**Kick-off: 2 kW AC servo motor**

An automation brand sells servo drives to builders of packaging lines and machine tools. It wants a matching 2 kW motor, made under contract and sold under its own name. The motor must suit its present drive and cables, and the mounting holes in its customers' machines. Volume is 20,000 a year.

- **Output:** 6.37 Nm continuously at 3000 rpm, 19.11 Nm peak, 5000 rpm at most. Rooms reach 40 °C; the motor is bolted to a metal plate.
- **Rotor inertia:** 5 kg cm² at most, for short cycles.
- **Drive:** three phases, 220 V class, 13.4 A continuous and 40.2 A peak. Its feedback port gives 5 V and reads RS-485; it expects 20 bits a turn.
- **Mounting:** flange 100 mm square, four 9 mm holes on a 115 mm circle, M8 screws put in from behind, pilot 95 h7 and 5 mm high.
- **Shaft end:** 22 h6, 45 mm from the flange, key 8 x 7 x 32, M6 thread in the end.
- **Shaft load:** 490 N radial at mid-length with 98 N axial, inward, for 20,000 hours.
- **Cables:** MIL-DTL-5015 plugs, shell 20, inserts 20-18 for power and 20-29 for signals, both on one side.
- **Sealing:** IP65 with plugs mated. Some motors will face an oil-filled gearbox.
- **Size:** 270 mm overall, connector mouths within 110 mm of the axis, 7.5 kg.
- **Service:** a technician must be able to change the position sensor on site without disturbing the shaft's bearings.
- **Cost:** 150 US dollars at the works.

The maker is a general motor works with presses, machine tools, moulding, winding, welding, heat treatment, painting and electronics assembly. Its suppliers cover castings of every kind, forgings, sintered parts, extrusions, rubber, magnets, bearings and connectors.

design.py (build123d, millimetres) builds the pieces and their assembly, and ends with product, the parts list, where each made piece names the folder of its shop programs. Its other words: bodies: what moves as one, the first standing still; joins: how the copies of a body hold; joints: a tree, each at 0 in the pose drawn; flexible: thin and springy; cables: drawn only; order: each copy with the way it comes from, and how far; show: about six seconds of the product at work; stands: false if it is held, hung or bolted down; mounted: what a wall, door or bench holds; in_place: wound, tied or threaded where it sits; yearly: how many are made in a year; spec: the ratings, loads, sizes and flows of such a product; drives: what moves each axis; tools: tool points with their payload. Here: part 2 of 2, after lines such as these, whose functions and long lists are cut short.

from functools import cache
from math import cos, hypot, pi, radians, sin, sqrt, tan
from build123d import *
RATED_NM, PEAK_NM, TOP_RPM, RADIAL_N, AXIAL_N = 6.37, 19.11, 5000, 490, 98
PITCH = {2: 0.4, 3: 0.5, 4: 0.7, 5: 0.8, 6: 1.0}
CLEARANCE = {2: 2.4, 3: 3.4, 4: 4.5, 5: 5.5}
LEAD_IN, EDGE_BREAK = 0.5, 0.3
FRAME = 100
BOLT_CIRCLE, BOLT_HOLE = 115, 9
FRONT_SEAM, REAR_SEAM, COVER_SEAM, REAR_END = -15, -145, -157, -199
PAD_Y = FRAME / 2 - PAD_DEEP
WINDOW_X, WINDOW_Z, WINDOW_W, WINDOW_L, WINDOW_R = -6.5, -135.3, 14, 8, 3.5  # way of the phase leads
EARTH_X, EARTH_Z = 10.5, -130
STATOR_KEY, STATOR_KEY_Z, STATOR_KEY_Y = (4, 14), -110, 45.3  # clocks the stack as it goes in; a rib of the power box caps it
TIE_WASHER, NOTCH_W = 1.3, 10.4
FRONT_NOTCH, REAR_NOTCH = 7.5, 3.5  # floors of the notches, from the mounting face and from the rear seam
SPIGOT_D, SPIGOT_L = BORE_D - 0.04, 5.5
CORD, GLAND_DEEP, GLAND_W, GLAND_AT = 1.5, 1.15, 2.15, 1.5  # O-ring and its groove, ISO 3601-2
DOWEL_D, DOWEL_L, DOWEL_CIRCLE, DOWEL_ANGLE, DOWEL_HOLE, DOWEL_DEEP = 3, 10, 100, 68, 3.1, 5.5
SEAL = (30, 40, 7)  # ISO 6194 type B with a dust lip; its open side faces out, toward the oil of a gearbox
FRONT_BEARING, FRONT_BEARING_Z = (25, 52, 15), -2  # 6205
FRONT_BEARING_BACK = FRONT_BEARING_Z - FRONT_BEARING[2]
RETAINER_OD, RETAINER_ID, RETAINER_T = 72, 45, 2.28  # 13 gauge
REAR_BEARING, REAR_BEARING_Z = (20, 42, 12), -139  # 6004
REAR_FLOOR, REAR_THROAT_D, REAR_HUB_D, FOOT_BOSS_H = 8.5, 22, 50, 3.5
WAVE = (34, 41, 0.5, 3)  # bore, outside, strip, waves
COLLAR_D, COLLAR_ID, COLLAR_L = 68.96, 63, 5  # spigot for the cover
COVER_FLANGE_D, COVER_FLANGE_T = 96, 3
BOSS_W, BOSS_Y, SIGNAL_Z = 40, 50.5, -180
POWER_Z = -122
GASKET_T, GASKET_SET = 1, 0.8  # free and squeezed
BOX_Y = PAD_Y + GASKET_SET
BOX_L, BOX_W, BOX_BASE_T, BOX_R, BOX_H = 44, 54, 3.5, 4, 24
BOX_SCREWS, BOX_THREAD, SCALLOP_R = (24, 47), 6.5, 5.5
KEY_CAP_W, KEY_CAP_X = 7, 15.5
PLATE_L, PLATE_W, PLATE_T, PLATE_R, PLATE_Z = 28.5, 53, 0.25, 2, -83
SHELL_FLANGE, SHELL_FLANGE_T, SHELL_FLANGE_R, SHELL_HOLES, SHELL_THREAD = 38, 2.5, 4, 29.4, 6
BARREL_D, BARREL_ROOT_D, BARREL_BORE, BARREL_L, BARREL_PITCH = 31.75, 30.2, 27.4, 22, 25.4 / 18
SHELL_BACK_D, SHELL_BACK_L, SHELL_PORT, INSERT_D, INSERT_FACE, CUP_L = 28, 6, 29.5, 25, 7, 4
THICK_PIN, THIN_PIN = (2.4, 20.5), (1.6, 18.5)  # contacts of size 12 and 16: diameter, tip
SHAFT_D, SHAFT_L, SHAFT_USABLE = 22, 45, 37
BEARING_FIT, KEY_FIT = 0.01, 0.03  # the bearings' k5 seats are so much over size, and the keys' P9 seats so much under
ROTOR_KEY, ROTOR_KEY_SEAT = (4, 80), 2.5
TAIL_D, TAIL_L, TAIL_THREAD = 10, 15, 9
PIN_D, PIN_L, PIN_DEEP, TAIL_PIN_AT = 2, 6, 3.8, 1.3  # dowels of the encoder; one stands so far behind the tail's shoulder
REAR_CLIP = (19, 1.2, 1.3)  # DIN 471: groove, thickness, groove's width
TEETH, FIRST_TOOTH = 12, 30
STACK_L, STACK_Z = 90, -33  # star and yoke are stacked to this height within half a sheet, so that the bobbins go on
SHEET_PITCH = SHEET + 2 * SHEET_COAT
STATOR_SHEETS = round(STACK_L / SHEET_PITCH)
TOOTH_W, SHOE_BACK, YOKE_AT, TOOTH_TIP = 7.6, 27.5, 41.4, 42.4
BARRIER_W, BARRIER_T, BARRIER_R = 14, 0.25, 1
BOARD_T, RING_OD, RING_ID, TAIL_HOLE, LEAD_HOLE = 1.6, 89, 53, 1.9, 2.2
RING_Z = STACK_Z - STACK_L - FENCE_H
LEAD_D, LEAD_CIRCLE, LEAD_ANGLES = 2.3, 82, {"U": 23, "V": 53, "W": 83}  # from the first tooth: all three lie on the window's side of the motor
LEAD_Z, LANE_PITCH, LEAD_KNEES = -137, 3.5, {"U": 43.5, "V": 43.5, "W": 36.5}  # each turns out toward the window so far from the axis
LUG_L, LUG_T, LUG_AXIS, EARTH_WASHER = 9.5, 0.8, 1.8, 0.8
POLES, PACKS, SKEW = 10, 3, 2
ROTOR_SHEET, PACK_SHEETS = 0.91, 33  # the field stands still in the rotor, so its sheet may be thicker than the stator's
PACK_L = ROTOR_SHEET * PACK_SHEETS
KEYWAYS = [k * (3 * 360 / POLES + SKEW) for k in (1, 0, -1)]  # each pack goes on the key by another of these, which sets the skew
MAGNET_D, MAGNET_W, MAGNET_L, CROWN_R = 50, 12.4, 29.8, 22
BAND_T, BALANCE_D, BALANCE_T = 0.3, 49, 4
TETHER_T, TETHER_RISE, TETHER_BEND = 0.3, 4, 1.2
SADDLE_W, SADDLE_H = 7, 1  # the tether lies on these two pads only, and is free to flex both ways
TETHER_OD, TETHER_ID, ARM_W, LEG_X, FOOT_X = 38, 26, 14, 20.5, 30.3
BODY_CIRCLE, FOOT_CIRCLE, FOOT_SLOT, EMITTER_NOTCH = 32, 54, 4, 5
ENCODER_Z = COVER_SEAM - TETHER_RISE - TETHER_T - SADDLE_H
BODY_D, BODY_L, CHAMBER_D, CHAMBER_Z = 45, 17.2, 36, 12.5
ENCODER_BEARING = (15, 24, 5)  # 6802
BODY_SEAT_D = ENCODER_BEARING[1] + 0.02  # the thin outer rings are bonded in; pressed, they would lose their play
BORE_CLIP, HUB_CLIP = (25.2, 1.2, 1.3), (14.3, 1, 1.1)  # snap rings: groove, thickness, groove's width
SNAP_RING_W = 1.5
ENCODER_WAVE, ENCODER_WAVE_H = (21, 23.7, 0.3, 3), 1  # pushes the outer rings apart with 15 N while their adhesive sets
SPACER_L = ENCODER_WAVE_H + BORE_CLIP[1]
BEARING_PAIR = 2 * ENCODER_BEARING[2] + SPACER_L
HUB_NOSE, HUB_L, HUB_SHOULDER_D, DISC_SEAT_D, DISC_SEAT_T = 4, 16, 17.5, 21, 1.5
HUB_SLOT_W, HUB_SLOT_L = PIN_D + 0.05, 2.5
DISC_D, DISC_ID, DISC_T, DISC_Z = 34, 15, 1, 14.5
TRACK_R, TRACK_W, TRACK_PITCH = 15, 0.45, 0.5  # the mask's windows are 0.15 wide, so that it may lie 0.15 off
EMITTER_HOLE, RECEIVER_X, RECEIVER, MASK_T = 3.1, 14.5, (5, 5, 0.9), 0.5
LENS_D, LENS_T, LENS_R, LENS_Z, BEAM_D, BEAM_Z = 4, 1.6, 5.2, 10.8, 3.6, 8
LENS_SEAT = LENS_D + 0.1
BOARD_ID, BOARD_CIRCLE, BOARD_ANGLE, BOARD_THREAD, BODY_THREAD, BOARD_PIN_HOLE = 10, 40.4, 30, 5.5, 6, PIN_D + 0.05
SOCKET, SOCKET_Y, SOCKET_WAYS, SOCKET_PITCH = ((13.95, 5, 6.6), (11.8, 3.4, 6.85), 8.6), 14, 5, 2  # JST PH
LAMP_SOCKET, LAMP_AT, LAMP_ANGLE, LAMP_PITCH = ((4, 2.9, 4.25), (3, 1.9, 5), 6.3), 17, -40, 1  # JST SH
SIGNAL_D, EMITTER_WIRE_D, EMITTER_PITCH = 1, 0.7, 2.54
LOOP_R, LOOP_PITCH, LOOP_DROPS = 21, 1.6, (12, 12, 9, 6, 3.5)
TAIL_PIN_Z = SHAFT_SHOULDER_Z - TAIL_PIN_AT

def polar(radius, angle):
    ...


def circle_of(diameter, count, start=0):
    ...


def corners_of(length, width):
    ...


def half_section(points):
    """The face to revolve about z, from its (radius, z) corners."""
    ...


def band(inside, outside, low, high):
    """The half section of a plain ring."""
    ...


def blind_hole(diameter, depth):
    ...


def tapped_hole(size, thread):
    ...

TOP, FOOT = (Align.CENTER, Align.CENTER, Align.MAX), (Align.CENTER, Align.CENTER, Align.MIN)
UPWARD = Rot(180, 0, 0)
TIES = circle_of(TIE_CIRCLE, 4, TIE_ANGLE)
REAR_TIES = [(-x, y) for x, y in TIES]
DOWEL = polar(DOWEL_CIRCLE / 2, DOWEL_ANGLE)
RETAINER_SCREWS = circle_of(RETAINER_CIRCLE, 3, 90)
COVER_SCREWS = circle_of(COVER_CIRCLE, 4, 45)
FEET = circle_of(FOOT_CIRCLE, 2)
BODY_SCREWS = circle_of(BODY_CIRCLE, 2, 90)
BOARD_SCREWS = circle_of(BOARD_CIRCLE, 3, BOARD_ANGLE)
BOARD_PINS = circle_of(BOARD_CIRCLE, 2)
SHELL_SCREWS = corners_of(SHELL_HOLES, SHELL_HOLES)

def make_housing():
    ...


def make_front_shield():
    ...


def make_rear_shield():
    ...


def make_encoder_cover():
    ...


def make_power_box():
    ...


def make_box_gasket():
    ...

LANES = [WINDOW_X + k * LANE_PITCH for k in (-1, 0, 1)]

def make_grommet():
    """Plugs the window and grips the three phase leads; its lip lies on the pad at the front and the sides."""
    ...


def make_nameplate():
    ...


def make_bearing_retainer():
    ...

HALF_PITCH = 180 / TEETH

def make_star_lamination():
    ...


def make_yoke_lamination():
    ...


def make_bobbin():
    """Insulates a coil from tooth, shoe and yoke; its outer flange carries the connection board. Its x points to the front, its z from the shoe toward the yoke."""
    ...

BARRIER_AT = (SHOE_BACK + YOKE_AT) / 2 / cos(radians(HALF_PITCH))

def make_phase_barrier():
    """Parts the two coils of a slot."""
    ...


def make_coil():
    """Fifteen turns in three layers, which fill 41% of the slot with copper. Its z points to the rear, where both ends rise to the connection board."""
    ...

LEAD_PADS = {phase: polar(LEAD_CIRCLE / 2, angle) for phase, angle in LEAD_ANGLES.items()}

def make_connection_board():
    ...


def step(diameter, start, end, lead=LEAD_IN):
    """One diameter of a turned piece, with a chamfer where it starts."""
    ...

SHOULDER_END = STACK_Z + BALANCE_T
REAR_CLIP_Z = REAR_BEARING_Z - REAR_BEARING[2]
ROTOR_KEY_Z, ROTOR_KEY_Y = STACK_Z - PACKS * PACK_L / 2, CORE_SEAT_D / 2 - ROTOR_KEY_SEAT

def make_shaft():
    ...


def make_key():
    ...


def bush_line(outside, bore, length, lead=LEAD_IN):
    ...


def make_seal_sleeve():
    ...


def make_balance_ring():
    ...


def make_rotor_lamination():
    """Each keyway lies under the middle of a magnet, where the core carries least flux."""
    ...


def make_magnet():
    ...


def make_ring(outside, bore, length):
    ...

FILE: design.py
# ---------------------------------------------------------------- encoder

def tether_outline(reach):
    """Seen along the axis, out to `reach` on each side."""
    with BuildSketch() as outline:
        Circle(TETHER_OD / 2)
        RectangleRounded(2 * reach, ARM_W, 3)
        Circle(TETHER_ID / 2, mode=Mode.SUBTRACT)
        SlotCenterToCenter(2 * TRACK_R, EMITTER_NOTCH, mode=Mode.SUBTRACT)
        with Locations(*BODY_SCREWS):
            Circle(CLEARANCE[3] / 2, mode=Mode.SUBTRACT)
        with Locations(*[(way * (reach - FOOT_X + FOOT_CIRCLE / 2), 0) for way in (1, -1)]):
            SlotCenterToCenter(FOOT_SLOT, CLEARANCE[3], rotation=90, mode=Mode.SUBTRACT)
    return outline.face()


def make_encoder_tether():
    low, high = TETHER_T / 2, TETHER_RISE + TETHER_T / 2
    with BuildPart() as tether:
        with BuildSketch(Plane.XZ):
            with BuildLine():
                FilletPolyline((-FOOT_X - 1, low), (-LEG_X, low), (-LEG_X, high), (LEG_X, high), (LEG_X, low), (FOOT_X + 1, low), radius=TETHER_BEND + TETHER_T / 2)
                offset(amount=TETHER_T / 2)
            make_face()
        extrude(amount=TETHER_OD, both=True)
        extrude(tether_outline(FOOT_X), TETHER_RISE + 1, both=True, mode=Mode.INTERSECT)
    return tether.part


BODY_BORE = [(CHAMBER_D / 2, BODY_L), (CHAMBER_D / 2, CHAMBER_Z), (BODY_SEAT_D / 2 + EDGE_BREAK, CHAMBER_Z), (BODY_SEAT_D / 2, CHAMBER_Z - EDGE_BREAK),
             (BODY_SEAT_D / 2, EDGE_BREAK), (BODY_SEAT_D / 2 + EDGE_BREAK, 0), (BODY_SEAT_D / 2 + EDGE_BREAK, -SADDLE_H)]
BORE_GROOVE_Z = ENCODER_BEARING[2] + SPACER_L - BORE_CLIP[2]


def make_encoder_body():
    with BuildPart() as body:
        revolve(half_section([(BODY_D / 2, -SADDLE_H), (BODY_D / 2, BODY_L), *BODY_BORE]), Axis.Z)
        with GridLocations(SADDLE_W + BODY_D, 0, 2, 1):
            Box(BODY_D, BODY_D, SADDLE_H, align=TOP, mode=Mode.SUBTRACT)
        with Locations((0, 0, BORE_GROOVE_Z)):
            Cylinder(BORE_CLIP[0] / 2, BORE_CLIP[2], align=FOOT, mode=Mode.SUBTRACT)
        with Locations(*[(x, y, BODY_L) for x, y in BOARD_SCREWS]):
            add(tapped_hole(2, BOARD_THREAD), mode=Mode.SUBTRACT)
        with Locations(*[Pos(x, y, -SADDLE_H) * UPWARD for x, y in BODY_SCREWS]):
            add(tapped_hole(3, BODY_THREAD), mode=Mode.SUBTRACT)
        with Locations(*[(x, y, BODY_L) for x, y in BOARD_PINS]):
            add(blind_hole(PIN_D, PIN_DEEP), mode=Mode.SUBTRACT)
            add(blind_hole(PIN_D - 0.1, PIN_DEEP + 0.6), mode=Mode.SUBTRACT)
        with Locations((TRACK_R, 0)):
            Hole(EMITTER_HOLE / 2)
        for diameter, floor in ((BEAM_D, BEAM_Z), (LENS_SEAT, LENS_Z)):
            with Locations((TRACK_R, 0, floor)):
                Cylinder(diameter / 2, CHAMBER_Z - floor, align=FOOT, mode=Mode.SUBTRACT)
    return body.part


HUB_FRONT = [*step(ENCODER_BEARING[0] + BEARING_FIT, -HUB_NOSE, BEARING_PAIR, 0.3), (HUB_SHOULDER_D / 2, BEARING_PAIR), (HUB_SHOULDER_D / 2, DISC_Z - DISC_SEAT_T),
             (DISC_SEAT_D / 2, DISC_Z - DISC_SEAT_T), (DISC_SEAT_D / 2, DISC_Z)]
HUB_REAR = step(DISC_ID - 0.04, HUB_L, DISC_Z, 0.3)
HUB_FLOOR = TAIL_L - HUB_NOSE + 1
HUB_BORE = [(TAIL_D / 2 + 0.3, -HUB_NOSE), (TAIL_D / 2, -HUB_NOSE + 0.3), (TAIL_D / 2, HUB_FLOOR), (CLEARANCE[4] / 2, HUB_FLOOR)]


def make_encoder_hub():
    with BuildPart() as hub:
        revolve(half_section([*HUB_FRONT, *HUB_REAR[::-1], (CLEARANCE[4] / 2, HUB_L), *HUB_BORE[::-1]]), Axis.Z)
        groove, thick, width = HUB_CLIP
        revolve(band(groove, DISC_SEAT_D, -thick, width - thick), Axis.Z, mode=Mode.SUBTRACT)
        with Locations((0, 0, -HUB_NOSE)):  # for the pin in the shaft's tail
            Box(HUB_SLOT_W, DISC_SEAT_D, HUB_SLOT_L, align=(Align.CENTER, Align.MIN, Align.MIN), mode=Mode.SUBTRACT)
    return hub.part


SPACER, SPACER_LEAD = (HUB_SHOULDER_D, ENCODER_BEARING[0] + 0.1, SPACER_L), 0.2


def make_bearing_spacer():
    """Lies between the inner rings, so that the second is pressed home against the first and no force passes through the balls."""
    with BuildPart() as spacer:
        revolve(half_section(bush_line(*SPACER, SPACER_LEAD)), Axis.Z)
    return spacer.part


def make_encoder_disc():
    """Glass with a chrome pattern: an incremental track, an index mark and three commutation tracks for ten poles.
    It is centred by its lines as it is bonded, with the index square to the hub's slot; the tether's slots trim what is left of the angle."""
    with BuildPart() as disc:
        add(make_ring(DISC_D, DISC_ID, DISC_T))
        with BuildSketch(Plane.XY.offset(DISC_T)):
            with PolarLocations(TRACK_R + 1, 64):
                Rectangle(0.9, 0.7)
            with Locations((TRACK_R + TRACK_PITCH / 2, 0)):
                Rectangle(TRACK_W, 0.3)
            for track in range(3):
                for pair in range(POLES // 2):
                    with Locations(Rot(0, 0, 720 / POLES * (pair + track / 3))):
                        SlotArc(Edge.make_circle(TRACK_R - TRACK_PITCH * (track + 0.5), end_angle=360 / POLES, start_angle=0), TRACK_W)
        extrude(amount=-0.05, mode=Mode.SUBTRACT)
    return disc.part


def make_encoder_board():
    with BuildPart() as board:
        with BuildSketch():
            Circle(BODY_D / 2)
            Circle(BOARD_ID / 2, mode=Mode.SUBTRACT)
            with Locations(*BOARD_SCREWS):
                Circle(2.2 / 2, mode=Mode.SUBTRACT)
            with Locations(*BOARD_PINS):
                Circle(BOARD_PIN_HOLE / 2, mode=Mode.SUBTRACT)
        extrude(amount=BOARD_T)
    return board.part


# ---------------------------------------------------------------- bought parts

def make_block(length, width, height):
    with BuildPart() as block:
        Box(length, width, height, align=FOOT)
    return block.part


def make_emitter():
    with BuildPart() as lamp:
        Cylinder(1.9, 1, align=TOP)
        Cylinder(1.5, 2, align=FOOT)
        with Locations((0, EMITTER_PITCH / 2, -1), (0, -EMITTER_PITCH / 2, -1)):
            Box(0.5, 0.5, 1, align=TOP)
    return lamp.part


def make_lens():
    with BuildPart() as lens:
        Cylinder(LENS_D / 2, LENS_T, align=FOOT)
        with Locations((0, 0, LENS_T - LENS_R)):
            Sphere(LENS_R, rotation=(90, 0, 0), mode=Mode.INTERSECT)
    return lens.part


def make_socket(body, plug, mated):
    """A header; the gap in one wall takes the plug's key."""
    with BuildPart() as socket:
        Box(*body, align=FOOT)
        with Locations((0, 0, mated - plug[2])):
            Box(plug[0] + 0.1, plug[1] + 0.1, plug[2], align=FOOT, mode=Mode.SUBTRACT)
            Box(plug[0] / 2 + 0.2, body[1], plug[2], align=(Align.CENTER, Align.MIN, Align.MIN), mode=Mode.SUBTRACT)
    return socket.part


def make_plug(body, plug, mated):
    """As it sits in its header."""
    with BuildPart() as housing:
        with Locations((0, 0, mated)):
            Box(*plug, align=TOP)
            Box(plug[0] / 2, body[1] / 2, plug[2], align=(Align.CENTER, Align.MIN, Align.MAX))
    return housing.part


def make_receptacle_shell():
    crests = [BARREL_L - 2.5 - k * BARREL_PITCH for k in range(11)][::-1]
    thread = [p for z in crests for p in ((BARREL_ROOT_D / 2, z - 0.6), (BARREL_D / 2, z - 0.1), (BARREL_D / 2, z + 0.1), (BARREL_ROOT_D / 2, z + 0.6))]
    with BuildPart() as shell:
        with BuildSketch():
            RectangleRounded(SHELL_FLANGE, SHELL_FLANGE, SHELL_FLANGE_R)
            Circle(INSERT_D / 2, mode=Mode.SUBTRACT)
            with Locations(*SHELL_SCREWS):
                Circle(3.2 / 2, mode=Mode.SUBTRACT)
        extrude(amount=SHELL_FLANGE_T)
        revolve(half_section([(INSERT_D / 2, -SHELL_BACK_L), (SHELL_BACK_D / 2, -SHELL_BACK_L), (SHELL_BACK_D / 2, 1), (BARREL_ROOT_D / 2, 1), *thread,
                              (BARREL_ROOT_D / 2, BARREL_L - 0.5), (BARREL_ROOT_D / 2 - 0.5, BARREL_L), (BARREL_BORE / 2 + 0.3, BARREL_L), (BARREL_BORE / 2, BARREL_L - 0.3),
                              (BARREL_BORE / 2, INSERT_FACE), (INSERT_D / 2, INSERT_FACE)]), Axis.Z)
        with Locations((BARREL_BORE / 2 - 0.3, 0, INSERT_FACE)):  # polarising key
            Box(1.6, 2.4, BARREL_L - INSERT_FACE - 2, align=FOOT)
    return shell.part


THICK_PINS = {"F": (0, -7), "I": (0, 0), "B": (0, 7)}  # insert 20-18
THIN_PINS = dict(zip("AHGEDC", [polar(8.5, a) for a in (40, 0, -40, 220, 180, 140)]))
SIGNAL_PINS = dict(zip("ABCDEFGHJKLMNPRST", [*circle_of(18.6, 11, 15), *circle_of(9.4, 5, 20), (0, 0)]))  # insert 20-29


def make_insert(thick, thin):
    with BuildPart() as insert:
        with Locations((0, 0, -SHELL_BACK_L)):
            Cylinder(INSERT_D / 2, SHELL_BACK_L + INSERT_FACE, align=FOOT)
        for pins, (diameter, _) in ((thick, THICK_PIN), (thin, THIN_PIN)):
            if pins:
                with Locations(*pins.values()):
                    Hole(diameter / 2)
    return insert.part


def make_contact(diameter, tip):
    with BuildPart() as pin:
        with Locations((0, 0, -SHELL_BACK_L - CUP_L)):
            Cylinder(diameter / 2, tip + SHELL_BACK_L + CUP_L, align=FOOT)
        fillet(pin.edges().sort_by(Axis.Z)[-1], 0.4 * diameter)
    return pin.part


def make_receptacle_gasket():
    with BuildPart() as gasket:
        with BuildSketch():
            RectangleRounded(SHELL_FLANGE, SHELL_FLANGE, SHELL_FLANGE_R)
            Circle(SHELL_BACK_D / 2 + 0.3, mode=Mode.SUBTRACT)
            with Locations(*SHELL_SCREWS):
                Circle(CLEARANCE[3] / 2, mode=Mode.SUBTRACT)
        extrude(amount=GASKET_T)
    return gasket.part


def make_earth_lug():
    with BuildPart() as lug:
        with BuildSketch():
            Circle(4)
            Rectangle(LUG_L - 0.5, 3.6, align=(Align.MIN, Align.CENTER))
            Circle(2.15, mode=Mode.SUBTRACT)
        extrude(amount=LUG_T)
        with Locations(Pos(LUG_L, 0, LUG_AXIS) * Rot(0, 90, 0)):
            Cylinder(1.75, 4, align=TOP)
    return lug.part


def make_oil_seal():
    """Open at z = 0, where the garter spring lies round the main lip."""
    ri, ro, h = SEAL[0] / 2, SEAL[1] / 2 + 0.1, SEAL[2]  # the rubber jacket is oversize
    with BuildPart() as seal:
        revolve(half_section([(ro, 0), (ro, h - 0.4), (ro - 0.4, h), (ro - 1.2, h), (ro - 1.5, h - 0.5), (ri + 1, h - 0.5), (ri - 0.1, h - 0.2), (ri - 0.1, h - 0.7), (ri + 0.8, h - 1.6),
                              (ri + 0.7, 3.5), (ri - 0.3, 2), (ri + 0.6, 0.8), (ri + 1.6, 0.8), (ri + 1.6, h - 2), (ro - 1.3, h - 2), (ro - 1.3, 0)]), Axis.Z)
        with Locations((0, 0, 2.3)):
            Torus(ri + 1.7, 0.7)
    return seal.part


def make_o_ring(bore):
    with BuildPart() as ring:
        Torus((bore + CORD) / 2, CORD / 2)
    return ring.part


def make_bearing_rings(bore, outside, width):
    """The inner ring, and the outer ring with balls and seals."""
    parting, race = (bore + 0.32 * (outside - bore)) / 2, 0.04 * (outside - bore)
    rings = []
    for seat, gap, way in ((bore / 2, 0, 1), (outside / 2, 0.03, -1)):
        track = [(parting + gap - deep, width * at) for deep, at in ((0, 0), (0, 0.25), (race, 0.42), (race, 0.58), (0, 0.75), (0, 1))]
        with BuildPart() as ring:
            revolve(half_section([*track, (seat + way * 0.3, width), (seat, width - 0.3), (seat, 0.3), (seat + way * 0.3, 0)]), Axis.Z)
        rings.append(ring.part)
    return rings


def make_circlip():
    groove, thick, _ = REAR_CLIP
    with BuildPart() as clip:
        with BuildSketch():
            with Locations((-0.55, 0)):
                Circle(groove / 2 + 2.05)
            with Locations(*[polar(groove / 2 + 2, angle) for angle in (15, -15)]):  # lugs
                Circle(2)
                Circle(1, mode=Mode.SUBTRACT)
            Circle(groove / 2, mode=Mode.SUBTRACT)
            Rectangle(groove, 2, align=(Align.MIN, Align.CENTER), mode=Mode.SUBTRACT)
        extrude(amount=thick)
    return clip.part


def make_snap_ring(outside, bore, thick):
    """Without lugs, which would rub on the other ring of a thin bearing."""
    with BuildPart() as ring:
        add(make_ring(outside, bore, thick))
        Box(outside, 3, 2 * thick, align=(Align.MIN, Align.CENTER, Align.CENTER), mode=Mode.SUBTRACT)
    return ring.part


WAVE_H = REAR_CLIP_Z - (REAR_SEAM - REAR_FLOOR)


def make_wave_washer(bore, outside, strip, waves, height):
    count = 12 * waves
    with BuildPart() as washer:
        for half in (0, 1):
            sections = []
            for k in range(half * count // 2, (half + 1) * count // 2 + 1):
                z = (height - strip) * (1 - cos(2 * pi * waves * k / count)) / 2
                sections.append(Rot(0, 0, 360 * k / count) * band(bore, outside, z, z + strip).face())
            loft(sections)
    return washer.part


def make_cap_screw(size, length, washer=0.0):
    """ISO 4762; with a captive spring washer under the head if one is given."""
    head, key = {4: (7, 3), 5: (8.5, 4)}[size]
    r, tip = size / 2, washer - length
    under = [(head / 2, 0), (head / 2, washer - 0.1), (head / 2 - 0.3, washer - 0.1), (head / 2, washer + 0.2)] if washer else [(head / 2, 0)]
    with BuildPart() as screw:
        revolve(half_section([(0, tip), (r - 0.5, tip), (r, tip + 0.5), (r, 0), *under, (head / 2, washer + size - 0.4), (head / 2 - 0.4, washer + size), (0, washer + size)]), Axis.Z)
        with BuildSketch(Plane.XY.offset(washer + size)):
            RegularPolygon(key / 2, 6, major_radius=False)
        extrude(amount=-0.55 * size, mode=Mode.SUBTRACT)
    return screw.part


def make_pan_screw(size, length, washer=0.0):
    """ISO 7045, cross recess; with a captive toothed washer under the head if one is given."""
    head, high = {2: (4, 1.6), 3: (5.6, 2.4), 4: (8, 3.1)}[size]
    r, point, tip, top = size / 2, 0.12 * size, washer - length, washer + high
    with BuildPart() as screw:
        revolve(half_section([(0, tip), (r - point, tip), (r, tip + point), (r, 0), (head / 2, 0), (head / 2, top), (0, top)]), Axis.Z)
        fillet(screw.edges().sort_by(Axis.Z)[-1], 0.55 * high)
        for angle in (0, 90):
            with BuildSketch(Plane.XZ.rotated((0, 0, angle))):
                Polygon((-0.27 * head, top), (-0.1 * head, top - 0.6 * high), (0.1 * head, top - 0.6 * high), (0.27 * head, top), align=None)
            extrude(amount=0.11 * size, both=True, mode=Mode.SUBTRACT)
    return screw.part


def make_retainer_screw():
    """ISO 7380 M4x10: its low head keeps 2.5 mm from the end turns."""
    with BuildPart() as screw:
        revolve(half_section([(0, -10), (1.55, -10), (2, -9.5), (2, 0), (3.8, 0), (3.8, 0.35), (3.45, 0.9), (1.55, 2.2), (0, 2.2)]), Axis.Z)
        with BuildSketch(Plane.XY.offset(2.2)):
            RegularPolygon(2.5 / 2, 6, major_radius=False)
        extrude(amount=-1.3, mode=Mode.SUBTRACT)
    return screw.part


def make_round_key(size, length):
    """DIN 6885 form A, square in section."""
    with BuildPart() as key:
        with BuildSketch():
            SlotOverall(length, size)
        extrude(amount=size)
    return key.part


def make_dowel(diameter, length):
    with BuildPart() as pin:
        Cylinder((diameter + 0.01) / 2, length, align=FOOT)  # m6
        chamfer(pin.edges().filter_by(GeomType.CIRCLE), diameter / 10)
    return pin.part


# ---------------------------------------------------------------- places

MOTOR = Plane((0, 0, FRAME / 2), x_dir=(0, 0, 1), z_dir=(1, 0, 0)).location


def forward(z, angle=0):
    """On the axis at z, looking toward the shaft's end."""
    return MOTOR * Pos(0, 0, z) * Rot(0, 0, angle)


def rearward(z, angle=0):
    return MOTOR * Pos(0, 0, z) * Rot(0, 180, 0) * Rot(0, 0, angle)


def sideways(z, y):
    """At y from the axis, looking the way of the receptacles."""
    return MOTOR * Plane((0, y, z), x_dir=(0, 0, 1), z_dir=(0, 1, 0)).location


def in_encoder(z):
    return rearward(ENCODER_Z - z)


POWER_SHELL = sideways(POWER_Z, BOX_Y + BOX_H + GASKET_SET)
SIGNAL_SHELL = sideways(SIGNAL_Z, BOSS_Y + GASKET_SET)
EARTH_LUG = sideways(EARTH_Z, PAD_Y) * Pos(0, EARTH_X)
PLUG = in_encoder(BODY_L + BOARD_T) * Pos(0, SOCKET_Y)
LAMP_PLUG = in_encoder(BODY_L + BOARD_T) * Rot(0, 0, LAMP_ANGLE - 90) * Pos(0, LAMP_AT)
SQUEEZE = Pos(0, 0, -(GASKET_T + GASKET_SET) / 2)
TOOTH_ANGLES = [FIRST_TOOTH + 360 * k / TEETH for k in range(TEETH)]
STATOR_LEVELS = [rearward(STACK_Z - k * SHEET_PITCH, FIRST_TOOTH) for k in range(STATOR_SHEETS)]
PACK_ANGLES = [90 - keyway for keyway in KEYWAYS]
O_RING_AT = GLAND_AT + GLAND_W / 2

if __name__ == "__main__":
    star, yoke, rotor_lamination = make_star_lamination(), make_yoke_lamination(), make_rotor_lamination()
    bobbin, barrier, coil, magnet, balance_ring = make_bobbin(), make_phase_barrier(), make_coil(), make_magnet(), make_balance_ring()
    front_inner, front_outer = make_bearing_rings(*FRONT_BEARING)
    rear_inner, rear_outer = make_bearing_rings(*REAR_BEARING)
    small_inner, small_outer = make_bearing_rings(*ENCODER_BEARING)
    shield_o_ring, dowel, shell_gasket, shell = make_o_ring(SPIGOT_D - 2 * GLAND_DEEP), make_dowel(DOWEL_D, DOWEL_L), make_receptacle_gasket(), make_receptacle_shell()
    thick_pin, thin_pin = make_contact(*THICK_PIN), make_contact(*THIN_PIN)
    front_screw, rear_screw = make_cap_screw(5, 20, TIE_WASHER), make_cap_screw(5, 16, TIE_WASHER)
    m4x10, small_dowel = make_retainer_screw(), make_dowel(PIN_D, PIN_L)
    m3x10, m3x8, m3x5, m2x6 = (make_pan_screw(*size) for size in ((3, 10), (3, 8), (3, 5), (2, 6)))
    assembly = Compound(children=[
        forward(FRONT_SEAM) * make_housing(),  # Housing-1
        forward(0) * make_front_shield(),  # Front shield-1
        rearward(REAR_SEAM) * make_rear_shield(),  # Rear shield-1
        rearward(COVER_SEAM) * make_encoder_cover(),  # Encoder cover-1
        sideways(POWER_Z, BOX_Y) * make_power_box(),  # Power box-1
        sideways(POWER_Z, BOX_Y) * SQUEEZE * make_box_gasket(),  # Box gasket-1
        sideways(PLATE_Z, FRAME / 2) * make_nameplate(),  # Nameplate-1
        sideways(WINDOW_Z, PAD_Y) * Pos(0, WINDOW_X) * make_grommet(),  # Grommet-1
        sideways(STATOR_KEY_Z, STATOR_KEY_Y) * make_round_key(*STATOR_KEY),  # Stator key-1
        rearward(FRONT_BEARING_BACK) * make_bearing_retainer(),  # Bearing retainer-1
        *[place * star for place in STATOR_LEVELS],  # Star lamination
        *[place * yoke for place in STATOR_LEVELS],  # Yoke lamination
        *[rearward(STACK_Z - STACK_L / 2, a) * Pos(SHOE_BACK, 0) * Rot(0, 90, 0) * bobbin for a in TOOTH_ANGLES],  # Bobbin
        *[rearward(STACK_Z, a) * coil for a in TOOTH_ANGLES],  # Coil
        *[rearward(STACK_Z - STACK_L / 2, a + HALF_PITCH) * Plane((BARRIER_AT, -BARRIER_T / 2), x_dir=(0, 0, 1), z_dir=(0, 1, 0)).location * barrier for a in TOOTH_ANGLES],  # Phase barrier
        rearward(RING_Z, FIRST_TOOTH) * make_connection_board(),  # Connection board-1
        forward(0) * make_shaft(),  # Shaft-1
        forward(0) * make_key(),  # Key-1
        sideways(ROTOR_KEY_Z, ROTOR_KEY_Y) * make_round_key(*ROTOR_KEY),  # Rotor key-1
        sideways(TAIL_PIN_Z, TAIL_D / 2 - PIN_DEEP) * small_dowel,  # Tail pin-1
        forward(FRONT_BEARING_Z) * make_seal_sleeve(),  # Seal sleeve-1
        *[rearward(z) * balance_ring for z in (SHOULDER_END, STACK_Z - PACKS * PACK_L)],  # Balance ring
        *[rearward(STACK_Z - k * PACK_L - n * ROTOR_SHEET, a) * rotor_lamination for k, a in enumerate(PACK_ANGLES) for n in range(PACK_SHEETS)],  # Rotor lamination
        *[rearward(STACK_Z - k * PACK_L - (PACK_L - MAGNET_L) / 2, a + 360 * p / POLES) * magnet for k, a in enumerate(PACK_ANGLES) for p in range(POLES)],  # Magnet
        rearward(STACK_Z) * make_ring(MAGNET_D + 2 * BAND_T, MAGNET_D, PACKS * PACK_L),  # Magnet band-1
        forward(FRONT_BEARING_BACK) * front_inner,  # Front bearing inner ring-1
        forward(FRONT_BEARING_BACK) * front_outer,  # Front bearing outer ring-1
        rearward(REAR_BEARING_Z) * rear_inner,  # Rear bearing inner ring-1
        rearward(REAR_BEARING_Z) * rear_outer,  # Rear bearing outer ring-1
        rearward(REAR_CLIP_Z) * make_circlip(),  # Rear circlip-1
        rearward(REAR_CLIP_Z) * make_wave_washer(*WAVE, WAVE_H),  # Wave washer-1
        rearward(SEAL[2]) * make_oil_seal(),  # Oil seal-1
        *[forward(z) * shield_o_ring for z in (FRONT_SEAM - O_RING_AT, REAR_SEAM + O_RING_AT)],  # Shield O-ring
        forward(COVER_SEAM - O_RING_AT) * make_o_ring(COLLAR_D - 2 * GLAND_DEEP),  # Cover O-ring-1
        *[forward(z) * Pos(*DOWEL, -DOWEL_L / 2) * dowel for z in (FRONT_SEAM, REAR_SEAM)],  # Dowel
        rearward(COVER_SEAM) * make_encoder_tether(),  # Encoder tether-1
        in_encoder(0) * make_encoder_body(),  # Encoder body-1
        in_encoder(0) * make_encoder_hub(),  # Encoder hub-1
        *[in_encoder(z) * small_inner for z in (0, BEARING_PAIR - ENCODER_BEARING[2])],  # Encoder bearing inner ring
        *[in_encoder(z) * small_outer for z in (0, BEARING_PAIR - ENCODER_BEARING[2])],  # Encoder bearing outer ring
        in_encoder(ENCODER_BEARING[2]) * make_bearing_spacer(),  # Bearing spacer-1
        in_encoder(ENCODER_BEARING[2]) * make_wave_washer(*ENCODER_WAVE, ENCODER_WAVE_H),  # Encoder wave washer-1
        in_encoder(ENCODER_BEARING[2] + ENCODER_WAVE_H) * make_snap_ring(BORE_CLIP[0], BORE_CLIP[0] - 2 * SNAP_RING_W, BORE_CLIP[1]),  # Bore circlip-1
        in_encoder(-HUB_CLIP[1]) * make_snap_ring(HUB_CLIP[0] + 2 * SNAP_RING_W, *HUB_CLIP[:2]),  # Hub circlip-1
        in_encoder(DISC_Z) * make_encoder_disc(),  # Encoder disc-1
        in_encoder(0) * Pos(TRACK_R, 0) * make_emitter(),  # Emitter-1
        in_encoder(LENS_Z) * Pos(TRACK_R, 0) * make_lens(),  # Collimator lens-1
        in_encoder(BODY_L - RECEIVER[2] - MASK_T) * Pos(RECEIVER_X, 0) * make_block(4.5, 4, MASK_T),  # Encoder mask-1
        in_encoder(BODY_L - RECEIVER[2]) * Pos(RECEIVER_X, 0) * make_block(*RECEIVER),  # Receiver-1

        in_encoder(BODY_L) * make_encoder_board(),  # Encoder board-1
        *[in_encoder(BODY_L - PIN_DEEP) * Pos(*p) * small_dowel for p in BOARD_PINS],  # Board dowel
        PLUG * make_socket(*SOCKET),  # Encoder socket-1
        PLUG * make_plug(*SOCKET),  # Encoder plug-1
        LAMP_PLUG * make_socket(*LAMP_SOCKET),  # Emitter socket-1
        LAMP_PLUG * make_plug(*LAMP_SOCKET),  # Emitter plug-1
        POWER_SHELL * shell,  # Power receptacle-1
        POWER_SHELL * make_insert(THICK_PINS, THIN_PINS),  # Power insert-1
        *[POWER_SHELL * Pos(*p) * thick_pin for p in THICK_PINS.values()],  # Phase pin
        *[POWER_SHELL * Pos(*p) * thin_pin for p in THIN_PINS.values()],  # Auxiliary pin
        SIGNAL_SHELL * shell,  # Signal receptacle-1
        SIGNAL_SHELL * make_insert({}, SIGNAL_PINS),  # Signal insert-1
        *[SIGNAL_SHELL * Pos(*p) * thin_pin for p in SIGNAL_PINS.values()],  # Signal pin
        *[place * SQUEEZE * shell_gasket for place in (POWER_SHELL, SIGNAL_SHELL)],  # Receptacle gasket
        EARTH_LUG * make_earth_lug(),  # Earth lug-1
        EARTH_LUG * Pos(0, 0, LUG_T) * make_pan_screw(4, 6, EARTH_WASHER),  # Earth screw-1
        *[forward(-FRONT_NOTCH) * Pos(*p) * front_screw for p in TIES],  # Front screw
        *[rearward(REAR_SEAM - REAR_NOTCH) * Pos(*p) * rear_screw for p in REAR_TIES],  # Rear screw
        *[rearward(FRONT_BEARING_BACK - RETAINER_T) * Pos(*p) * m4x10 for p in RETAINER_SCREWS],  # Retainer screw
        *[rearward(COVER_SEAM - COVER_FLANGE_T) * Pos(*p) * m3x10 for p in COVER_SCREWS],  # Cover screw
        *[sideways(POWER_Z, BOX_Y + BOX_BASE_T) * Pos(*p) * m3x10 for p in corners_of(*BOX_SCREWS)],  # Box screw
        *[place * Pos(*p, SHELL_FLANGE_T) * m3x8 for place in (POWER_SHELL, SIGNAL_SHELL) for p in SHELL_SCREWS],  # Receptacle screw
        *[forward(ENCODER_Z + SADDLE_H + TETHER_T) * Pos(*p) * m3x5 for p in BODY_SCREWS],  # Tether screw
        *[rearward(COVER_SEAM - TETHER_T) * Pos(*p) * m3x5 for p in FEET],  # Foot screw
        *[in_encoder(BODY_L + BOARD_T) * Pos(*p) * m2x6 for p in BOARD_SCREWS],  # Board screw
        in_encoder(HUB_L) * make_cap_screw(4, 12),  # Hub screw-1
    ])


def copies(name, count):
    return [f"{name}-{k}" for k in range(1, count + 1)]


def spot(place, *local):
    """A point of a placed piece, in the motor's frame."""
    return (MOTOR.inverse() * place * Pos(*local)).position


def point(*in_motor):
    return [round(v, 2) for v in (MOTOR * Pos(*in_motor)).position]


def lead(diameter, colour, *corners):
    """A wire along corners in the motor's frame, each bent to three diameters' radius."""
    corners = [Vector(c) for c in corners]
    legs = [(b - a).normalized() for a, b in zip(corners, corners[1:])]
    stations = [(corners[0], legs[0])]
    for corner, before, after in zip(corners[1:], legs, legs[1:]):
        setback = 3 * diameter * tan(radians(before.get_angle(after) / 2))
        stations += [(corner - before * setback, before), (corner + after * setback, after)]
    stations.append((corners[-1], legs[-1]))
    apart = [s for s, following in zip(stations, stations[1:]) if (s[0] - following[0]).length > diameter / 4] + stations[-1:]
    return {"d": diameter, "finish": f"{colour} plastic",
            "through": [["stator", point(*at), [round(v, 3) for v in (MOTOR * Pos(toward)).position - MOTOR.position]] for at, toward in apart]}


def cup(shell, pin):
    return spot(shell, *pin, -SHELL_BACK_L - CUP_L)


def phase_lead(phase, pin, colour, lane):
    """From its solder cup through the grommet, straight to its pad. It is drawn taut from the open rear as the receptacle goes down, then cut and soldered: no slack is left by the rotor."""
    start, pad = cup(POWER_SHELL, THICK_PINS[pin]), spot(rearward(RING_Z, FIRST_TOOTH), *LEAD_PADS[phase], BOARD_T + LEAD_D / 3)
    level = start.Y - 3 * LEAD_D
    return lead(LEAD_D, colour, start, (start.X, level, start.Z), (lane, level, LEAD_Z), (lane, LEAD_KNEES[phase], LEAD_Z), pad)


def earth_lead():
    """In a bow on the floor of the power box, so that the receptacle can be lifted 25 mm for soldering."""
    start, barrel = cup(POWER_SHELL, THIN_PINS["E"]), spot(EARTH_LUG, LUG_L, 0, LUG_AXIS)
    bow = POWER_Z + KEY_CAP_X - LEAD_D
    return lead(LEAD_D, "#7fae2b", start, (start.X, barrel.Y, start.Z), (start.X, barrel.Y, bow), (barrel.X, barrel.Y, bow), barrel)


def signal_lead(pin, colour, way):
    """With a loop behind the encoder, so that the cover comes right off before the plug is pulled."""
    start, end = cup(SIGNAL_SHELL, SIGNAL_PINS[pin]), spot(PLUG, (way - (SOCKET_WAYS - 1) / 2) * SOCKET_PITCH, 0, SOCKET[2])
    level = end.Z - 4 * SIGNAL_D
    loop = [(*polar(LOOP_R + way * LOOP_PITCH, angle), level) for angle in (60, 0, -60)]
    return lead(SIGNAL_D, colour, start, start - Vector(0, LOOP_DROPS[way], 0), *loop, (end.X, loop[-1][1], level), (end.X, end.Y, level), end)


def emitter_lead(colour, side):
    """Under the tether, along the outside of the encoder's body and over the board's edge to its plug."""
    start, end = spot(in_encoder(0), TRACK_R, side * EMITTER_PITCH / 2, -2), spot(LAMP_PLUG, -side * LAMP_PITCH / 2, 0, LAMP_SOCKET[2])
    x, y, _ = Vector(end.X, end.Y).normalized() * (BODY_D / 2 + 1.5)
    under, over = COVER_SEAM - 1, end.Z - 3
    return lead(EMITTER_WIRE_D, colour, start, (start.X, start.Y, under), (x, y, under), (x, y, over), (end.X, end.Y, over), end)


def put(names, side, travel):
    return {"put": [names] if isinstance(names, str) else names, "from": side, "travel": travel}


def stacked(name, sheets):
    """A pack of laminations, built aside."""
    return {"group": name, "steps": [{"put": sheets[:1]}, *[put(sheet, REAR, 1) for sheet in sheets[1:]]]}


def outward(angle):
    return [round(v, 4) for v in rearward(0, angle).x_axis.direction]


def thread(size, length):
    return [{"male": True, "d": size, "pitch": PITCH[size], "from": [0, 0, 0], "to": [0, 0, -length]}]


FRONT, REAR, SIDE = [1, 0, 0], [-1, 0, 0], [0, -1, 0]
BLACK = "#232325 paint"
STAR, YOKE, ROTOR_STACK = copies("Star lamination", STATOR_SHEETS), copies("Yoke lamination", STATOR_SHEETS), copies("Rotor lamination", PACKS * PACK_SHEETS)
ROTOR_PACKS = [ROTOR_STACK[k * PACK_SHEETS:(k + 1) * PACK_SHEETS] for k in range(PACKS)]
BOBBINS, COILS, BARRIERS = copies("Bobbin", TEETH), copies("Coil", TEETH), copies("Phase barrier", TEETH)
MAGNETS, BOARD_DOWELS = copies("Magnet", PACKS * POLES), copies("Board dowel", len(BOARD_PINS))
MAGNET_WAYS = [outward(a + 360 * p / POLES) for a in PACK_ANGLES for p in range(POLES)]
POWER_UNIT = ["Power receptacle-1", "Power insert-1", *copies("Phase pin", len(THICK_PINS)), *copies("Auxiliary pin", len(THIN_PINS))]
SIGNAL_UNIT = ["Signal receptacle-1", "Signal insert-1", *copies("Signal pin", len(SIGNAL_PINS))]
POWER_NAME, SIGNAL_NAME = "box receptacle MS3102A20-18P, 9 pins, 500 V 23 A", "box receptacle MS3102A20-29P, 17 pins"
RECEIVER_NAME = "encoder photodiode array with amplifiers, LED control and reticle, QFN-32, 5 V"

product = {
    "name": "AC servo motor 2 kW",
    "yearly": 20000,
    "pieces": {
        "Housing": {"folder": "housing", "material": "aluminium 6063-T6", "finish": BLACK},
        "Front shield": {"folder": "front_shield", "material": "aluminium A380", "finish": BLACK},
        "Rear shield": {"folder": "rear_shield", "material": "aluminium A380", "finish": BLACK},
        "Encoder cover": {"folder": "encoder_cover", "material": "aluminium A380", "finish": BLACK},
        "Power box": {"folder": "power_box", "material": "aluminium A380", "finish": BLACK},
        "Box gasket": {"folder": "box_gasket", "material": "rubber NBR", "finish": "black rubber"},
        "Grommet": {"folder": "grommet", "material": "silicone", "finish": "black rubber"},
        "Nameplate": {"folder": "nameplate", "material": "PET", "finish": "#d5d6da plastic"},
        "Bearing retainer": {"folder": "bearing_retainer", "material": "steel DC01", "finish": "zinc steel"},
        "Star lamination": {"folder": "star_lamination", "material": "electrical steel M270-35A", "finish": "steel"},
        "Yoke lamination": {"folder": "yoke_lamination", "material": "electrical steel M270-35A", "finish": "steel"},
        "Rotor lamination": {"folder": "rotor_lamination", "material": "steel DC01", "finish": "steel"},
        "Bobbin": {"folder": "bobbin", "material": "PBT-GF30 V0", "finish": "#d8c98e plastic"},
        "Phase barrier": {"folder": "phase_barrier", "material": "PET", "finish": "#f0ead6 plastic", "flexible": True},
        "Coil": {"folder": "coil", "material": "copper", "finish": "copper", "flexible": True},  # enamelled wire, laid on its bobbin by a spindle winder
        "Connection board": {"folder": "connection_board", "material": "FR4", "finish": "green"},
        "Shaft": {"folder": "shaft", "material": "steel C45", "finish": "steel"},
        "Seal sleeve": {"folder": "seal_sleeve", "material": "bearing steel 100Cr6", "finish": "steel"},
        "Balance ring": {"folder": "balance_ring", "material": "aluminium 6061-T6", "finish": "aluminium"},
        "Encoder tether": {"folder": "encoder_tether", "material": "stainless spring steel 301", "finish": "stainless steel", "flexible": True},
        "Encoder body": {"folder": "encoder_body", "material": "aluminium 6061-T6", "finish": "aluminium"},
        "Encoder hub": {"folder": "encoder_hub", "material": "stainless steel 303", "finish": "stainless steel"},
        "Bearing spacer": {"folder": "bearing_spacer", "material": "stainless steel 303", "finish": "stainless steel"},
        "Encoder board": {"folder": "encoder_board", "material": "FR4", "finish": "green"},
        "Magnet": {"bought": "NdFeB magnet N48SH 12.4 x 4 x 29.8, crowned, nickel plated", "material": "neodymium", "finish": "nickel", "grams": 10.3},  # north and south in turn
        "Magnet band": {"bought": "aramid tape with epoxy, 0.3 thick, wound on", "material": "aramid", "finish": "#c9a63c plastic", "grams": 6},
        "Key": {"bought": "parallel key DIN 6885 AB 8x7x32", "material": "steel C45", "finish": "steel", "grams": 13},
        "Stator key": {"bought": "parallel key DIN 6885 A 4x4x14", "material": "steel C45", "finish": "steel", "grams": 1.7},
        "Rotor key": {"bought": "parallel key DIN 6885 A 4x4x80", "material": "steel C45", "finish": "steel", "grams": 10},
        "Front bearing inner ring": {"bought": "BEARING 6205"},
        "Front bearing outer ring": {"bought": "BEARING 6205"},
        "Rear bearing inner ring": {"bought": "BEARING 6004"},
        "Rear bearing outer ring": {"bought": "BEARING 6004"},
        "Encoder bearing inner ring": {"bought": "BEARING 6802"},
        "Encoder bearing outer ring": {"bought": "BEARING 6802"},
        "Rear circlip": {"bought": "circlip DIN 471 20x1.2", "material": "spring steel", "finish": "blackened steel", "grams": 1.3, "flexible": True},
        "Hub circlip": {"bought": "snap ring without lugs for a shaft of 15, 1 thick", "material": "spring steel", "finish": "blackened steel", "grams": 0.5, "flexible": True},
        "Bore circlip": {"bought": "snap ring without lugs for a bore of 24, 1.2 thick", "material": "spring steel", "finish": "blackened steel", "grams": 1, "flexible": True},
        "Wave washer": {"bought": "wave spring washer 34x41x0.5, free height 4, 100 N at 2.5", "material": "spring steel", "finish": "blackened steel", "grams": 1.6, "flexible": True},
        "Encoder wave washer": {"bought": "wave spring washer 21x23.7x0.3, free height 1.6, 15 N at 1", "material": "spring steel", "finish": "blackened steel", "grams": 0.2, "flexible": True},
        "Oil seal": {"bought": "radial shaft seal 30x40x7 FKM with dust lip", "material": "rubber FKM", "finish": "#5a231c rubber", "grams": 8},
        "Shield O-ring": {"bought": "ORING 90x1.5"},  # drawn stretched on its groove, as the next
        "Cover O-ring": {"bought": "ORING 66x1.5"},
        "Dowel": {"bought": f"ISO2338 {DOWEL_D}x{DOWEL_L}"},
        "Tail pin": {"bought": f"ISO2338 {PIN_D}x{PIN_L}"},
        "Board dowel": {"bought": f"ISO2338 {PIN_D}x{PIN_L}"},
        "Encoder disc": {"bought": "glass code disc 34x15x1, 2048 lines, index and U V W tracks", "material": "glass", "finish": "clear", "grams": 1.8},
        "Encoder mask": {"bought": RECEIVER_NAME, "material": "glass", "finish": "clear", "grams": 0.03},
        "Emitter": {"bought": "point-source infrared LED 3 mm, flat window, source 0.15, 850 nm, 1.5 V 20 mA 0.03 W", "material": "epoxy", "finish": "clear", "grams": 0.1},
        "Collimator lens": {"bought": "plano-convex glass lens 4 x 1.6, focal length 10", "material": "glass", "finish": "clear", "grams": 0.05},
        "Receiver": {"bought": RECEIVER_NAME, "material": "epoxy", "finish": "black plastic", "grams": 0.1},
        "Encoder socket": {"bought": "JST B5B-PH-SM4-TB surface-mount header, 5 ways", "material": "PA6", "finish": "white plastic", "grams": 0.3},
        "Encoder plug": {"bought": "JST PHR-5 plug, 5 ways", "material": "PA6", "finish": "white plastic", "grams": 0.3},
        "Emitter socket": {"bought": "JST BM02B-SRSS-TB surface-mount header, 2 ways", "material": "PA6", "finish": "white plastic", "grams": 0.1},
        "Emitter plug": {"bought": "JST SHR-02V-S plug, 2 ways", "material": "PA6", "finish": "white plastic", "grams": 0.1},
        "Power receptacle": {"bought": POWER_NAME, "material": "aluminium", "finish": "#2b2b2d paint", "grams": 18},
        "Power insert": {"bought": POWER_NAME, "material": "bakelite", "finish": "black plastic", "grams": 9},
        "Phase pin": {"bought": POWER_NAME, "material": "brass", "finish": "silver", "grams": 1.2},
        "Auxiliary pin": {"bought": POWER_NAME, "material": "brass", "finish": "silver", "grams": 0.5},
        "Signal receptacle": {"bought": SIGNAL_NAME, "material": "aluminium", "finish": "#2b2b2d paint", "grams": 18},
        "Signal insert": {"bought": SIGNAL_NAME, "material": "bakelite", "finish": "black plastic", "grams": 9},
        "Signal pin": {"bought": SIGNAL_NAME, "material": "brass", "finish": "silver", "grams": 0.5},
        "Receptacle gasket": {"bought": "flange gasket for MIL-DTL-5015 shell 20", "material": "rubber NBR", "finish": "black rubber", "grams": 1},
        "Earth lug": {"bought": "ring terminal M4, 2.5 mm2", "material": "copper", "finish": "tin", "grams": 0.7},
        "Earth screw": {"bought": "pan head screw M4x6 with captive toothed washer", "material": "steel", "finish": "zinc steel", "grams": 1.8,
                        "threads": thread(4, 6 - EARTH_WASHER)},
        "Front screw": {"bought": "socket cap screw M5x20 with captive spring washer", "material": "alloy steel", "finish": "blackened steel", "grams": 5.2,
                        "threads": thread(5, 20 - TIE_WASHER)},
        "Rear screw": {"bought": "socket cap screw M5x16 with captive spring washer", "material": "alloy steel", "finish": "blackened steel", "grams": 4.6,
                       "threads": thread(5, 16 - TIE_WASHER)},
        # The screws without a lock washer have a thread-locking patch
        "Retainer screw": {"bought": "ISO7380 M4x10"},
        "Cover screw": {"bought": "ISO7045 M3x10", "finish": "blackened steel"},
        "Box screw": {"bought": "ISO7045 M3x10", "finish": "blackened steel"},
        "Receptacle screw": {"bought": "ISO7045 M3x8", "finish": "blackened steel"},
        "Tether screw": {"bought": "ISO7045 M3x5"},
        "Foot screw": {"bought": "ISO7045 M3x5"},
        "Board screw": {"bought": "ISO7045 M2x6"},
        "Hub screw": {"bought": "ISO4762 M4x12"},
    },
    "bodies": {
        "stator": ["Housing-1"],
        "rotor": ["Shaft-1", "Key-1", "Rotor key-1", "Tail pin-1", "Seal sleeve-1", *copies("Balance ring", 2), *ROTOR_STACK, *MAGNETS, "Magnet band-1", "Front bearing inner ring-1",
                  "Rear bearing inner ring-1", "Rear circlip-1", "Encoder hub-1", *copies("Encoder bearing inner ring", 2), "Bearing spacer-1", "Hub circlip-1",
                  "Encoder disc-1", "Hub screw-1"],
    },
    "joins": [
        *[[a, b, "glue"] for pack in (STAR, YOKE, *ROTOR_PACKS) for a, b in zip(pack, pack[1:])],
        *[[star, yoke, "glue"] for star, yoke in zip(STAR, YOKE)],
        *[[sheet, "Housing-1", "press"] for sheet in YOKE],
        *[[sheet, "Shaft-1", "glue"] for sheet in ROTOR_STACK],
        *[[coil, bobbin, "glue"] for coil, bobbin in zip(COILS, BOBBINS)],
        *[[bobbin, STAR[0], "glue"] for bobbin in BOBBINS],
        *[[barrier, bobbin, "glue"] for barrier, bobbin in zip(BARRIERS, BOBBINS)],
        *[[coil, "Connection board-1", "solder"] for coil in COILS],
        *[["Connection board-1", bobbin, "glue"] for bobbin in BOBBINS],
        *[[magnet, ROTOR_PACKS[k // POLES][PACK_SHEETS // 2], "glue"] for k, magnet in enumerate(MAGNETS)],
        *[["Magnet band-1", magnet, "glue"] for magnet in MAGNETS],
        *[[name, "Shaft-1", "press"] for name in ("Key-1", "Rotor key-1", "Tail pin-1", "Seal sleeve-1", *copies("Balance ring", 2), "Front bearing inner ring-1", "Rear bearing inner ring-1")],
        ["Oil seal-1", "Front shield-1", "press"], ["Stator key-1", "Housing-1", "press"], ["Grommet-1", "Housing-1", "press"],
        *[[dowel, "Housing-1", "press"] for dowel in copies("Dowel", 2)],
        *[[dowel, "Encoder body-1", "press"] for dowel in BOARD_DOWELS],
        *[[ring, "Encoder hub-1", "press"] for ring in copies("Encoder bearing inner ring", 2)],
        *[[ring, "Encoder body-1", "glue"] for ring in copies("Encoder bearing outer ring", 2)],
        ["Rear circlip-1", "Shaft-1", "snap"], ["Hub circlip-1", "Encoder hub-1", "snap"], ["Bore circlip-1", "Encoder body-1", "snap"],
        ["Encoder disc-1", "Encoder hub-1", "glue"], ["Emitter-1", "Encoder body-1", "glue"], ["Collimator lens-1", "Encoder body-1", "glue"],
        ["Receiver-1", "Encoder board-1", "solder"], ["Encoder socket-1", "Encoder board-1", "solder"], ["Emitter socket-1", "Encoder board-1", "solder"],
        ["Encoder plug-1", "Encoder socket-1", "press"], ["Emitter plug-1", "Emitter socket-1", "press"],  # held by their contacts and friction locks
        ["Nameplate-1", "Housing-1", "glue"],
    ],
    "joints": [{"name": "shaft", "type": "hinge", "on": "stator", "moves": "rotor", "at": point(0, 0, 0), "axis": FRONT}],
    # Warm, the winding gives 7.0 Nm at 12.05 A and 19.9 Nm at 36.15 A; its back-EMF at 5000 rpm is 176 V between lines.
    # At the rating it loses 70 W in the copper, 20 W by friction and 45 W in the iron; at 3 W/K in a room of 40 C the housing runs at 85 C.
    "drives": [{"joint": "shaft", "by": ["Coil-1", "Magnet-1"], "rated": RATED_NM, "peak": PEAK_NM, "speed": TOP_RPM * 6, "brake": False}],
    "tools": [{"on": "Shaft-1", "at": point(0, 0, SHAFT_L / 2), "payload_kg": round(RADIAL_N / 9.81)}],  # the shaft's rated radial load
    # The drive stands in a cabinet of its own, with the fuses, the stop button's contactor and the overload protection; the motor has no brake, fan or other sensor.
    # Phases U, V, W: the drive's inverter, 220 V class, 13.4 A continuous and 40.2 A peak, for 12.05 A and 36.15 A in the winding.
    #     Pins F, I, B of the power receptacle, 2 mm2 red, white and black leads, connection board, twelve coils in star.
    # Earth: pin E, 2 mm2 green and yellow lead, ring lug under a screw of its own on the bare pad; shields, cover, box and shells by their screws on bare seats.
    # Encoder supply: the drive's encoder port, 5 V, 0.2 A. Pins S and R of the signal receptacle, 0.14 mm2 leads, ways 1 and 2 of the encoder's plug.
    # Encoder data: RS-485 to the same port. Pins A and B, ways 3 and 4; the screen is pin L, way 5.
    #     It feeds the receiver, which steers up to 20 mA through the emitter by two thin wires and a plug; dividers bring its six signals down to 3.2 V.
    # 3.3 V, 0.05 A: the regulator on the encoder board, for processor, memory and line driver.
    "cables": [
        *[phase_lead(phase, pin, colour, lane) for phase, pin, colour, lane in zip("UVW", "FIB", ("red", "white", "black"), LANES)],
        earth_lead(),
        *[signal_lead(pin, colour, way) for way, (pin, colour) in enumerate(zip("SRABL", ("red", "black", "blue", "white", "grey")))],
        emitter_lead("black", 1), emitter_lead("red", -1),
    ],
    "stands": False,
    "mounted": ["Front shield-1"],
    "order": [
        {"put": ["Housing-1"]},
        put("Stator key-1", SIDE, 10),
        {"group": "wound stator", "steps": [
            stacked("yoke", YOKE),
            {"put": ["@yoke"]},
            {"group": "wound star", "steps": [
                stacked("star", STAR),
                {"put": ["@star"]},
                *[step for bobbin, coil, angle in zip(BOBBINS, COILS, TOOTH_ANGLES) for step in (
                    {"group": f"wound {bobbin}", "steps": [{"put": [bobbin]}, {"put": [coil], "in_place": "wound"}]},
                    put(f"@wound {bobbin}", outward(angle), 20))],
                put(BARRIERS, REAR, 120)]},
            put("@wound star", REAR, 110),  # on a mandrel in its bore, which keeps it round and centred until the epoxy has cured
            put("Connection board-1", REAR, 5)]},
        put("@wound stator", REAR, 130),  # into the housing at 220 C; its notch runs onto the key's round end
        put("Grommet-1", SIDE, 10),
        put("Dowel-1", FRONT, 10),
        put("Dowel-2", REAR, 10),
        put("Earth lug-1", SIDE, 10),
        put("Earth screw-1", SIDE, 10),
        put("Box gasket-1", SIDE, 10),
        put("Power box-1", SIDE, 10),
        put(copies("Box screw", 4), SIDE, 35),
        put("Receptacle gasket-1", SIDE, 5),
        put(POWER_UNIT, SIDE, 15),  # while the rear is open, for the phase leads
        put(copies("Receptacle screw", 8)[:4], SIDE, 30),
        {"group": "rotor", "steps": [
            {"put": ["Shaft-1"]},
            put("Balance ring-1", REAR, 150),
            put("Rotor key-1", SIDE, 10),
            *[step for k, pack in enumerate(ROTOR_PACKS, 1) for step in (stacked(f"pack {k}", pack), put(f"@pack {k}", REAR, 180 - 30 * k))],
            put("Balance ring-2", REAR, 55),
            *[put(magnet, way, 5) for magnet, way in zip(MAGNETS, MAGNET_WAYS)],  # once all that is shrunk on has cooled
            {"put": ["Magnet band-1"], "in_place": "wound"},
            put(["Rear bearing inner ring-1", "Rear bearing outer ring-1"], REAR, 40),
            put("Rear circlip-1", REAR, 25),
            put("Tail pin-1", SIDE, 8),
            {"group": "front end", "steps": [
                {"put": ["Front shield-1"]},
                put(["Front bearing inner ring-1", "Front bearing outer ring-1"], REAR, 25),
                put("Bearing retainer-1", REAR, 10),
                put(copies("Retainer screw", 3), REAR, 15),
                put("Shield O-ring-1", REAR, 10)]},
            put("@front end", FRONT, 70),
            put("Seal sleeve-1", FRONT, 50)]},
        put("@rotor", FRONT, 165),
        put(copies("Front screw", 4), FRONT, 30),
        {"group": "rear end", "steps": [
            {"put": ["Rear shield-1"]},
            put("Wave washer-1", FRONT, 20),
            put("Shield O-ring-2", FRONT, 10),
            put("Cover O-ring-1", REAR, 10)]},
        put("@rear end", REAR, 40),
        put(copies("Rear screw", 4), REAR, 25),
        put("Oil seal-1", FRONT, 50),
        {"group": "encoder", "steps": [
            {"put": ["Encoder body-1"]},
            put("Bore circlip-1", FRONT, 10),
            put(BOARD_DOWELS, REAR, 8),
            put("Collimator lens-1", REAR, 10),
            {"group": "spindle", "steps": [  # each bearing is pressed by its inner ring, while its outer ring is free
                {"put": ["Encoder hub-1"]},
                put(["Encoder bearing inner ring-2", "Encoder bearing outer ring-2"], FRONT, 20),
                put("Bearing spacer-1", FRONT, 15)]},
            put("@spindle", REAR, 25),
            put("Encoder wave washer-1", FRONT, 12),
            put(["Encoder bearing inner ring-1", "Encoder bearing outer ring-1"], FRONT, 12),
            put("Hub circlip-1", FRONT, 6),
            put("Encoder disc-1", REAR, 5),
            put("Emitter-1", FRONT, 8),
            {"group": "reading board", "steps": [
                {"put": ["Encoder board-1"]},
                put(["Receiver-1", "Encoder mask-1"], FRONT, 3),
                put(["Encoder socket-1", "Emitter socket-1"], REAR, 5)]},
            put("@reading board", REAR, 5),
            put(copies("Board screw", 3), REAR, 10),
            put("Emitter plug-1", REAR, 6),
            put("Encoder tether-1", FRONT, 10),
            put(copies("Tether screw", 2), FRONT, 12)]},
        put("@encoder", REAR, 20),
        put("Hub screw-1", REAR, 20),
        put(copies("Foot screw", 2), REAR, 35),
        {"group": "cover", "steps": [
            {"put": ["Encoder cover-1"]},
            put("Receptacle gasket-2", SIDE, 5),
            put(SIGNAL_UNIT, SIDE, 15),
            put(copies("Receptacle screw", 8)[4:], SIDE, 30)]},
        put("Encoder plug-1", REAR, 8),
        put("@cover", REAR, 45),
        put(copies("Cover screw", 4), REAR, 50),
        put("Key-1", SIDE, 10),
        put("Nameplate-1", SIDE, 5),
    ],
    "show": [
        {"move": {"shaft": 90}, "seconds": 0.6}, {"move": {"shaft": -90}, "seconds": 0.9}, {"move": {"shaft": 0}, "seconds": 0.6},
        {"move": {"shaft": 1440}, "seconds": 2.6, "steady": True}, {"move": {"shaft": 1080}, "seconds": 1.3},
    ],
    "spec": {
        "grams": 6200, "size": [SHAFT_L - REAR_END, None, FRAME], "volts": 220, "watts": 2000, "ip": 65,
        "mates": [["Front shield-1", f"PCD {BOLT_CIRCLE}"], ["Shaft-1", "M6"]],
        "loads": [{"on": "Shaft-1", "newtons": RADIAL_N, "way": [0, 0, -1], "at": point(SHAFT_D / 2, 0, SHAFT_L / 2)},
                  {"on": "Shaft-1", "newtons": AXIAL_N, "way": REAR, "at": point(0, 0, SHAFT_L)},
                  {"joint": "shaft", "newton_metres": PEAK_NM}],
    },
}
